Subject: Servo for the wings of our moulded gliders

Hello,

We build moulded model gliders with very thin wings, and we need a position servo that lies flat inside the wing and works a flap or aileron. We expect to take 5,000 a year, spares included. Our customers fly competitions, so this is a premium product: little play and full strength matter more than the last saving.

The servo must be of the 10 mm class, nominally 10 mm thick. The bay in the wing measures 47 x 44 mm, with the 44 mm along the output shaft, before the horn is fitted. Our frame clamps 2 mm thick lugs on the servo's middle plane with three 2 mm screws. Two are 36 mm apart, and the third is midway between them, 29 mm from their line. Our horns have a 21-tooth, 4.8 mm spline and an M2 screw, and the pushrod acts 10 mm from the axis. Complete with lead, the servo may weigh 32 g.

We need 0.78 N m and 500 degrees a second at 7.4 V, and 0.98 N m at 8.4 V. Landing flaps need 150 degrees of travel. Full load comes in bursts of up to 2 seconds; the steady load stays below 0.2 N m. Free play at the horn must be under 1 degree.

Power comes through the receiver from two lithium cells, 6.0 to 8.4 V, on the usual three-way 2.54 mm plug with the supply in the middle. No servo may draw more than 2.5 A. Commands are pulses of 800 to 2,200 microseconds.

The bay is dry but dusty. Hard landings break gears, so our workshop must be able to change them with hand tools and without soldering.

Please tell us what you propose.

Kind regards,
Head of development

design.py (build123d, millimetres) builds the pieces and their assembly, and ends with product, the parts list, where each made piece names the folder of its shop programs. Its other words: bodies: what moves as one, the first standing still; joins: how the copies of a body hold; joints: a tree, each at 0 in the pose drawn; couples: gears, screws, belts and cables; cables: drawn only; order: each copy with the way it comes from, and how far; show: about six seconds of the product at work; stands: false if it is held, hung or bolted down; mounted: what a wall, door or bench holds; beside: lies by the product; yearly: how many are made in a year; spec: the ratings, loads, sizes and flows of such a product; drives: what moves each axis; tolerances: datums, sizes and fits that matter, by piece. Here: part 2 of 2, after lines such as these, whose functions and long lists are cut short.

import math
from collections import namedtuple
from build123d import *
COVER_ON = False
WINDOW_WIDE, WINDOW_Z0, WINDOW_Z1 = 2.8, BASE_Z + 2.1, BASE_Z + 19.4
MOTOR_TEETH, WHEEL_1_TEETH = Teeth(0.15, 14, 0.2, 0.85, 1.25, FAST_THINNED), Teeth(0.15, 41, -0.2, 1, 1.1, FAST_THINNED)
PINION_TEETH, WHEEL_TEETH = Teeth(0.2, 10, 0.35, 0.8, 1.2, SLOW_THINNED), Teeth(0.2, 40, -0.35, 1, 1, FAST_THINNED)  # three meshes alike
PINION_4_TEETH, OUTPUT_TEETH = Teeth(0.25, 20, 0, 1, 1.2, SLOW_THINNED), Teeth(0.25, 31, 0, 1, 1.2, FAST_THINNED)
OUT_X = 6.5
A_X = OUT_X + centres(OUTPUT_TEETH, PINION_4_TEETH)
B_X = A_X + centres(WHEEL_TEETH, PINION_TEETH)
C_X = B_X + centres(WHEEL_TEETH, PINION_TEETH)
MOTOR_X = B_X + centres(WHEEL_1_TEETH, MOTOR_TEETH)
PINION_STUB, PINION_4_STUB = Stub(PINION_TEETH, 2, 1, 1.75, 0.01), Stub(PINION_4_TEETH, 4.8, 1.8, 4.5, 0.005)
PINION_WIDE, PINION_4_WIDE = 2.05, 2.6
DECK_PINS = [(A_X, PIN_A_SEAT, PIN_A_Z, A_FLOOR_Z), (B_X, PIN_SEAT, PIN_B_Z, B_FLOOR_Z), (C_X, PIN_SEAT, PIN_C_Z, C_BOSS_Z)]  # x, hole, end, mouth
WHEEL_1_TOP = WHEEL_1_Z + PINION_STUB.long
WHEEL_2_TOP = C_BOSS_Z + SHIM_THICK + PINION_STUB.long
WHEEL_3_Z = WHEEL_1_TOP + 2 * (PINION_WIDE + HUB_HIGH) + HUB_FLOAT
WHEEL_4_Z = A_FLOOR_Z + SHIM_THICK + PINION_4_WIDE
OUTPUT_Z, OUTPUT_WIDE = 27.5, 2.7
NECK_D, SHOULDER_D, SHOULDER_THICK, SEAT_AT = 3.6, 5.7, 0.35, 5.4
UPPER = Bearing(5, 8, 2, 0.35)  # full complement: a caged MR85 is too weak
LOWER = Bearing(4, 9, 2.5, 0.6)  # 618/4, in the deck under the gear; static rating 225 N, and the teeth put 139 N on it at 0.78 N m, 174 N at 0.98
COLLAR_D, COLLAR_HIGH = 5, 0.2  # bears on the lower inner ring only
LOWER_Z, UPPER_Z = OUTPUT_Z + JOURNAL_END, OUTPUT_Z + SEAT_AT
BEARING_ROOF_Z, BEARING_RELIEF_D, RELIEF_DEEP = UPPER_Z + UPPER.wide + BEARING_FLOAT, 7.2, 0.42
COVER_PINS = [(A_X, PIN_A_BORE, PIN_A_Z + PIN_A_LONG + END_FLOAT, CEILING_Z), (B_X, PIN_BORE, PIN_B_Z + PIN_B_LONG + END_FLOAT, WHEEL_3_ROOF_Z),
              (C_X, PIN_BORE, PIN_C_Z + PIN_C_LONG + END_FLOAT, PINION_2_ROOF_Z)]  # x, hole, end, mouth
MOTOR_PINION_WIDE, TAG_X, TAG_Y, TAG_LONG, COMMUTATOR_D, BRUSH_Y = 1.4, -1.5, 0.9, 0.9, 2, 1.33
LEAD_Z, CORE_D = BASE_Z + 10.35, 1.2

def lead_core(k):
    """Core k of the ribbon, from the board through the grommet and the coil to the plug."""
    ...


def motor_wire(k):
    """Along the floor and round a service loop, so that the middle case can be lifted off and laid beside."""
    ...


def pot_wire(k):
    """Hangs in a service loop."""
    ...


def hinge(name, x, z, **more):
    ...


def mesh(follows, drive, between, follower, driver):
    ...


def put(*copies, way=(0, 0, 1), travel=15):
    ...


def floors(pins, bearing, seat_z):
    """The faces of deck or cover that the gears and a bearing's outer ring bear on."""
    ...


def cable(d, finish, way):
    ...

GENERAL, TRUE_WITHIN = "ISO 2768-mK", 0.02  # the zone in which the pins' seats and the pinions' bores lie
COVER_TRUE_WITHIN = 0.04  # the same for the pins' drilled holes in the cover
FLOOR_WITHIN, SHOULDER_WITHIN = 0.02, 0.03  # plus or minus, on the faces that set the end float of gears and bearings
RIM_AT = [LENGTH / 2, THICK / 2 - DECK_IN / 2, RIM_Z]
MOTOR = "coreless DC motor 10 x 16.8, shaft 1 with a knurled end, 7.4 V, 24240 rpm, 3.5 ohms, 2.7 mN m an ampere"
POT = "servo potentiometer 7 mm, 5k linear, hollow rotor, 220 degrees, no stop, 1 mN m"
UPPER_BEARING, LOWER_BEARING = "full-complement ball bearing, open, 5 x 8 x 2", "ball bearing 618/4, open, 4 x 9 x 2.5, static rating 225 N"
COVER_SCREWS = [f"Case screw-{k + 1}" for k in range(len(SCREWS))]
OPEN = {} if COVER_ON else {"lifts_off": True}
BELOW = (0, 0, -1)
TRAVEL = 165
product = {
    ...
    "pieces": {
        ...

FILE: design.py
        "Upper bearing outer ring": {"bought": UPPER_BEARING, "material": "bearing steel", "finish": "stainless steel", "grams": 0.17},
        "Lower bearing inner ring": {"bought": LOWER_BEARING, "material": "bearing steel", "finish": "steel", "grams": 0.17},
        "Lower bearing outer ring": {"bought": LOWER_BEARING, "material": "bearing steel", "finish": "steel", "grams": 0.46},
        "Gear pin A": {"bought": "hardened and ground steel pin, graded, 1.245 x 9.1", "material": "bearing steel", "finish": "steel", "grams": 0.09},
        "Gear pin B": {"bought": "hardened and ground pin, graded, 1.04 x 9.8, high-speed steel M42, 66 HRC", "material": "high-speed steel", "finish": "steel", "grams": 0.06},
        "Gear pin C": {"bought": "hardened and ground steel pin, graded, 1.04 x 6.6", "material": "bearing steel", "finish": "steel", "grams": 0.04},
        "Shim": {"bought": "shim washer 1.05 x 2.5 x 0.1, phosphor bronze", "material": "phosphor bronze", "finish": "bronze", "grams": 0.004},
        "Large shim": {"bought": "shim washer 1.25 x 3 x 0.1, phosphor bronze", "material": "phosphor bronze", "finish": "bronze", "grams": 0.005},
        "Felt ring": {"bought": "felt ring 5.1 x 7.1 x 1, soft, self-adhesive", "material": "wool felt", "finish": "grey rubber", "grams": 0.005},
        "Foam strip": {"bought": "foam strip 0.8 thick, soft, self-adhesive, cut as an open ring 7.6 x 10", "material": "polyurethane foam", "finish": "black rubber", "grams": 0.01},
        "Motor can": {"bought": MOTOR, "material": "steel, nickel plated", "finish": "nickel", "grams": 5.2},
        "Motor cap": {"bought": MOTOR, "material": "PBT", "finish": "black plastic", "grams": 0.25},
        "Motor rotor": {"bought": MOTOR, "material": "copper winding on a steel shaft", "finish": "copper", "grams": 1.1},
        "Potentiometer": {"bought": POT, "material": "PBT", "finish": "black plastic", "grams": 0.2},
        "Potentiometer rotor": {"bought": POT, "material": "PBT", "finish": "white plastic", "grams": 0.05},
        "Plug": {"bought": "JR servo plug, 3 sockets at 2.54, keyed, 3 A", "material": "PA6", "finish": "black plastic", "grams": 0.5},
    },
    "bodies": {
        "case": ["Bottom case-1", "Middle case-1"],
        "output": ["Output gear-1", "Upper bearing inner ring-1", "Lower bearing inner ring-1", "Coupler-1", "Potentiometer rotor-1"] + ([] if COVER_ON else ["Upper bearing outer ring-1"]),
        "gear 4": ["Fourth wheel-1", "Fourth pinion-1"],
        "gear 3": ["Third wheel-1", "Pinion-3"],
        "gear 2": ["Second wheel-1", "Pinion-2"],
        "gear 1": ["First wheel-1", "Pinion-1"],
        "rotor": ["Motor rotor-1", "Motor pinion-1"],
    },
    "joins": [
        *([] if COVER_ON else [["Middle case-1", "Bottom case-1", "rests"]]),  # located by its tongues; only the four screws clamp the cases
        ["Motor can-1", "Middle case-1", "glue"],
        ["Board pad-1", "Bottom case-1", "glue"], ["Control board-1", "Board pad-1", "glue"],
        ["Felt ring-1", "Top cover-1", "glue"], ["Foam strip-1", "Bottom case-1", "glue"],
        *[[f"Gear pin {pin}-1", "Middle case-1", "press"] for pin in "ABC"],
        ["Pinion-1", "First wheel-1", "press"], ["Pinion-2", "Second wheel-1", "press"], ["Pinion-3", "Third wheel-1", "press"],
        ["Fourth pinion-1", "Fourth wheel-1", "press"], ["Motor pinion-1", "Motor rotor-1", "press"],
        ["Upper bearing inner ring-1", "Output gear-1", "press"], ["Lower bearing inner ring-1", "Output gear-1", "press"],
        ["Coupler-1", "Potentiometer rotor-1", "press"],  # keyed, and tight on its ribs
        ["Coupler-1", "Output gear-1", "press"],  # keyed; only its sprung fingers are tight, so a pull on the shaft slides them along the socket
    ],
    "joints": [
        hinge("output", OUT_X, OUTPUT_Z + 1, range=[-TRAVEL / 2, TRAVEL / 2]),  # the controller's range; there is no stop
        hinge("gear 4", A_X, WHEEL_4_Z),
        hinge("gear 3", B_X, WHEEL_3_Z, **OPEN),
        hinge("gear 2", C_X, WHEEL_2_TOP),
        hinge("gear 1", B_X, WHEEL_1_TOP),
        hinge("rotor", MOTOR_X, WINDOW_Z1),
    ],
    "couples": [
        mesh("gear 4", "output", ["Fourth pinion-1", "Output gear-1"], PINION_4_TEETH, OUTPUT_TEETH),
        mesh("gear 3", "gear 4", ["Pinion-3", "Fourth wheel-1"], PINION_TEETH, WHEEL_TEETH),
        mesh("gear 2", "gear 3", ["Pinion-2", "Third wheel-1"], PINION_TEETH, WHEEL_TEETH),
        mesh("gear 1", "gear 2", ["Pinion-1", "Second wheel-1"], PINION_TEETH, WHEEL_TEETH),
        mesh("rotor", "gear 1", ["Motor pinion-1", "First wheel-1"], MOTOR_TEETH, WHEEL_1_TEETH),
    ],
    # 24,240 rpm / 290.5 = 501 degrees a second, less the gears' drag. Winding 3.5, bridge 0.28, shunt 0.02 and lead 0.07 ohms pass 1.9 A at 7.4 V and 2.2 A at 8.4 V: about 0.91 and 1.03 N m at the output.
    # Free play at the output: 0.54 degrees in the teeth and 0.27 on the pins.
    "drives": [{"joint": "output", "by": ["Motor can-1", "Motor rotor-1"], "rated": 0.78, "peak": 0.98, "speed": 500, "brake": False}],
    # Rails: 6.0 to 8.4 V, 2.2 A at stall, from the receiver through the 3 A plug and the red and brown 26 AWG cores to J1; 3.3 V, 10 mA, from regulator U3.
    # Command: 800 to 2200 us pulses on the orange core, through R1 to controller U1. Neutral and travel are sent the same way to the shut servo, and kept in U1's EEPROM.
    # Motor: H-bridge U2 (4 A peak), two 28 AWG wires from M1 along the floor to the tags of the end cap.
    # Overload: U1 reads the motor's current on shunt R2, limits it to 2.4 A on a sudden reversal, and after 8 A2 s above 0.6 A (65 K in the winding) holds it to 0.6 A, or 1.3 W, until the motor has cooled.
    # Potentiometer: 3.3 V, wiper and ground on three 32 AWG wires from RV1; the wiper goes to the 10-bit converter of U1.
    # There is no brake, fan or stop button; pulling the plug cuts the drive. U2 shuts down on a short circuit; the receiver's battery is outside.
    "cables": [
        *[cable(CORE_D, finish, lead_core(k)) for k, finish in enumerate(("#f08030 plastic", "#b01828 plastic", "#3c241c plastic"))],
        *[cable(0.7, finish, motor_wire(k)) for k, finish in enumerate(("black plastic", "red plastic"))],
        *[cable(0.5, finish, pot_wire(k)) for k, finish in enumerate(("red plastic", "white plastic", "black plastic"))],
    ],
    "order": [
        {"group": "motor", "steps": [put("Motor can-1", "Motor cap-1", "Motor rotor-1"), put("Motor pinion-1")]},
        # The coupler is pressed in while the potentiometer lies on its back, and is then turned to mid-travel.
        {"group": "sensor", "steps": [put("Potentiometer-1", "Potentiometer rotor-1"), put("Coupler-1")]},
        {"group": "middle", "steps": [
            put("Middle case-1"),
            put("Gear pin A-1", "Gear pin B-1", "Gear pin C-1"),
            put("@motor", way=BELOW),
            put("@sensor", way=BELOW),
            put("Potentiometer screw-1", "Potentiometer screw-2", way=BELOW)]},
        # Only now are lead, motor and potentiometer soldered to the loose board, in the open beside the finished middle case.
        # The wires' loops are bent to shape, and lie below the seam before the tongues reach it.
        {"group": "board", "steps": [put("Control board-1"), put("Board pad-1", way=(0, 1, 0))]},
        put("Bottom case-1"),
        put("Foam strip-1"),
        {"put": ["@board"], "path": [[0, -1.5, 0], [0, 0, 15]]},
        put("Grommet-1"),
        put("@middle"),
        put("Shim-1", "Shim-2", "Large shim-1"),
        *[{"group": f"gear {k}", "steps": [put(f"{name} wheel-1"), put(f"Pinion-{k}", way=way)]} for k, name, way in ((1, "First", (0, 0, 1)), (2, "Second", (0, 0, 1)), (3, "Third", BELOW))],
        {"group": "gear 4", "steps": [put("Fourth wheel-1"), put("Fourth pinion-1", way=BELOW)]},
        {"group": "output", "steps": [
            put("Output gear-1"),
            put("Lower bearing inner ring-1", "Lower bearing outer ring-1", way=BELOW),
            put("Upper bearing inner ring-1", "Upper bearing outer ring-1"),
            put("@gear 4", way=(1, 0, 0))]},  # wheel 4 lies between the output gear and its shoulder, so both go in together
        put("@gear 1"),
        put("@gear 2"),
        put("@output"),  # the coupler's head stands in view in the open seat, and the socket slides over it
        put("@gear 3"),
        {"group": "cover", "steps": [put("Top cover-1"), put("Felt ring-1", way=BELOW if COVER_ON else (0, 0, 1))]},
        put("@cover"),
        put(*COVER_SCREWS, way=(0, 0, 1) if COVER_ON else BELOW, travel=25),
        put("Plug-1"),
    ],
    "show": [{"move": {"output": 50}, "seconds": 1}, {"move": {"output": -50}, "seconds": 1.5}, {"move": {"output": TRAVEL / 2}, "seconds": 1.3},
             {"move": {"output": -TRAVEL / 2}, "seconds": 1.5}, {"move": {"output": 0}, "seconds": 1}],
    "stands": False,
    "mounted": ["Bottom case-1"] + (["Top cover-1"] if COVER_ON else []),  # screwed into the wing by its tabs
    "beside": [] if COVER_ON else ["Top cover-1", "Felt ring-1", *COVER_SCREWS],
    "tolerances": {
        "Middle case": {"general": GENERAL, "datums": [RIM_AT, [OUT_X, 0, LOWER_Z + LOWER.wide / 2]],
                        "features": [{"at": [x, 0, (foot + mouth) / 2], "size": "JS7", "position": TRUE_WITHIN} for x, _, foot, mouth in DECK_PINS] + floors(DECK_PINS, LOWER, LOWER_Z)},
        "Top cover": {"general": GENERAL, "datums": [RIM_AT, [OUT_X, 0, UPPER_Z + UPPER.wide / 2]],
                      "features": [{"at": [x, 0, (top + mouth) / 2], "position": COVER_TRUE_WITHIN} for x, _, top, mouth in COVER_PINS] + floors(COVER_PINS, UPPER, BEARING_ROOF_Z)},
        "Output gear": {"general": GENERAL, "datums": [[(LOWER.bore + COLLAR_D) / 4, 0, -COLLAR_HIGH]],
                        "features": [{"at": [(UPPER.bore + SHOULDER_D) / 4, 0, SEAT_AT], "place": SHOULDER_WITHIN}]},
        **{name: {"general": GENERAL, "datums": [[stub.d / 2, 0, -stub.long / 2]], "features": [{"at": [0, 0, wide / 2], "position": TRUE_WITHIN}]}
           for name, stub, wide in (("Pinion", PINION_STUB, PINION_WIDE), ("Fourth pinion", PINION_4_STUB, PINION_4_WIDE))},
        "Motor pinion": {"general": GENERAL, "features": [{"at": [0, 0, MOTOR_PINION_WIDE / 2], "size": "H7"}]},
    },
    "spec": {"grams": 27, "volts": 7.4, "loads": [{"joint": "output", "newton_metres": 0.78}]},
}
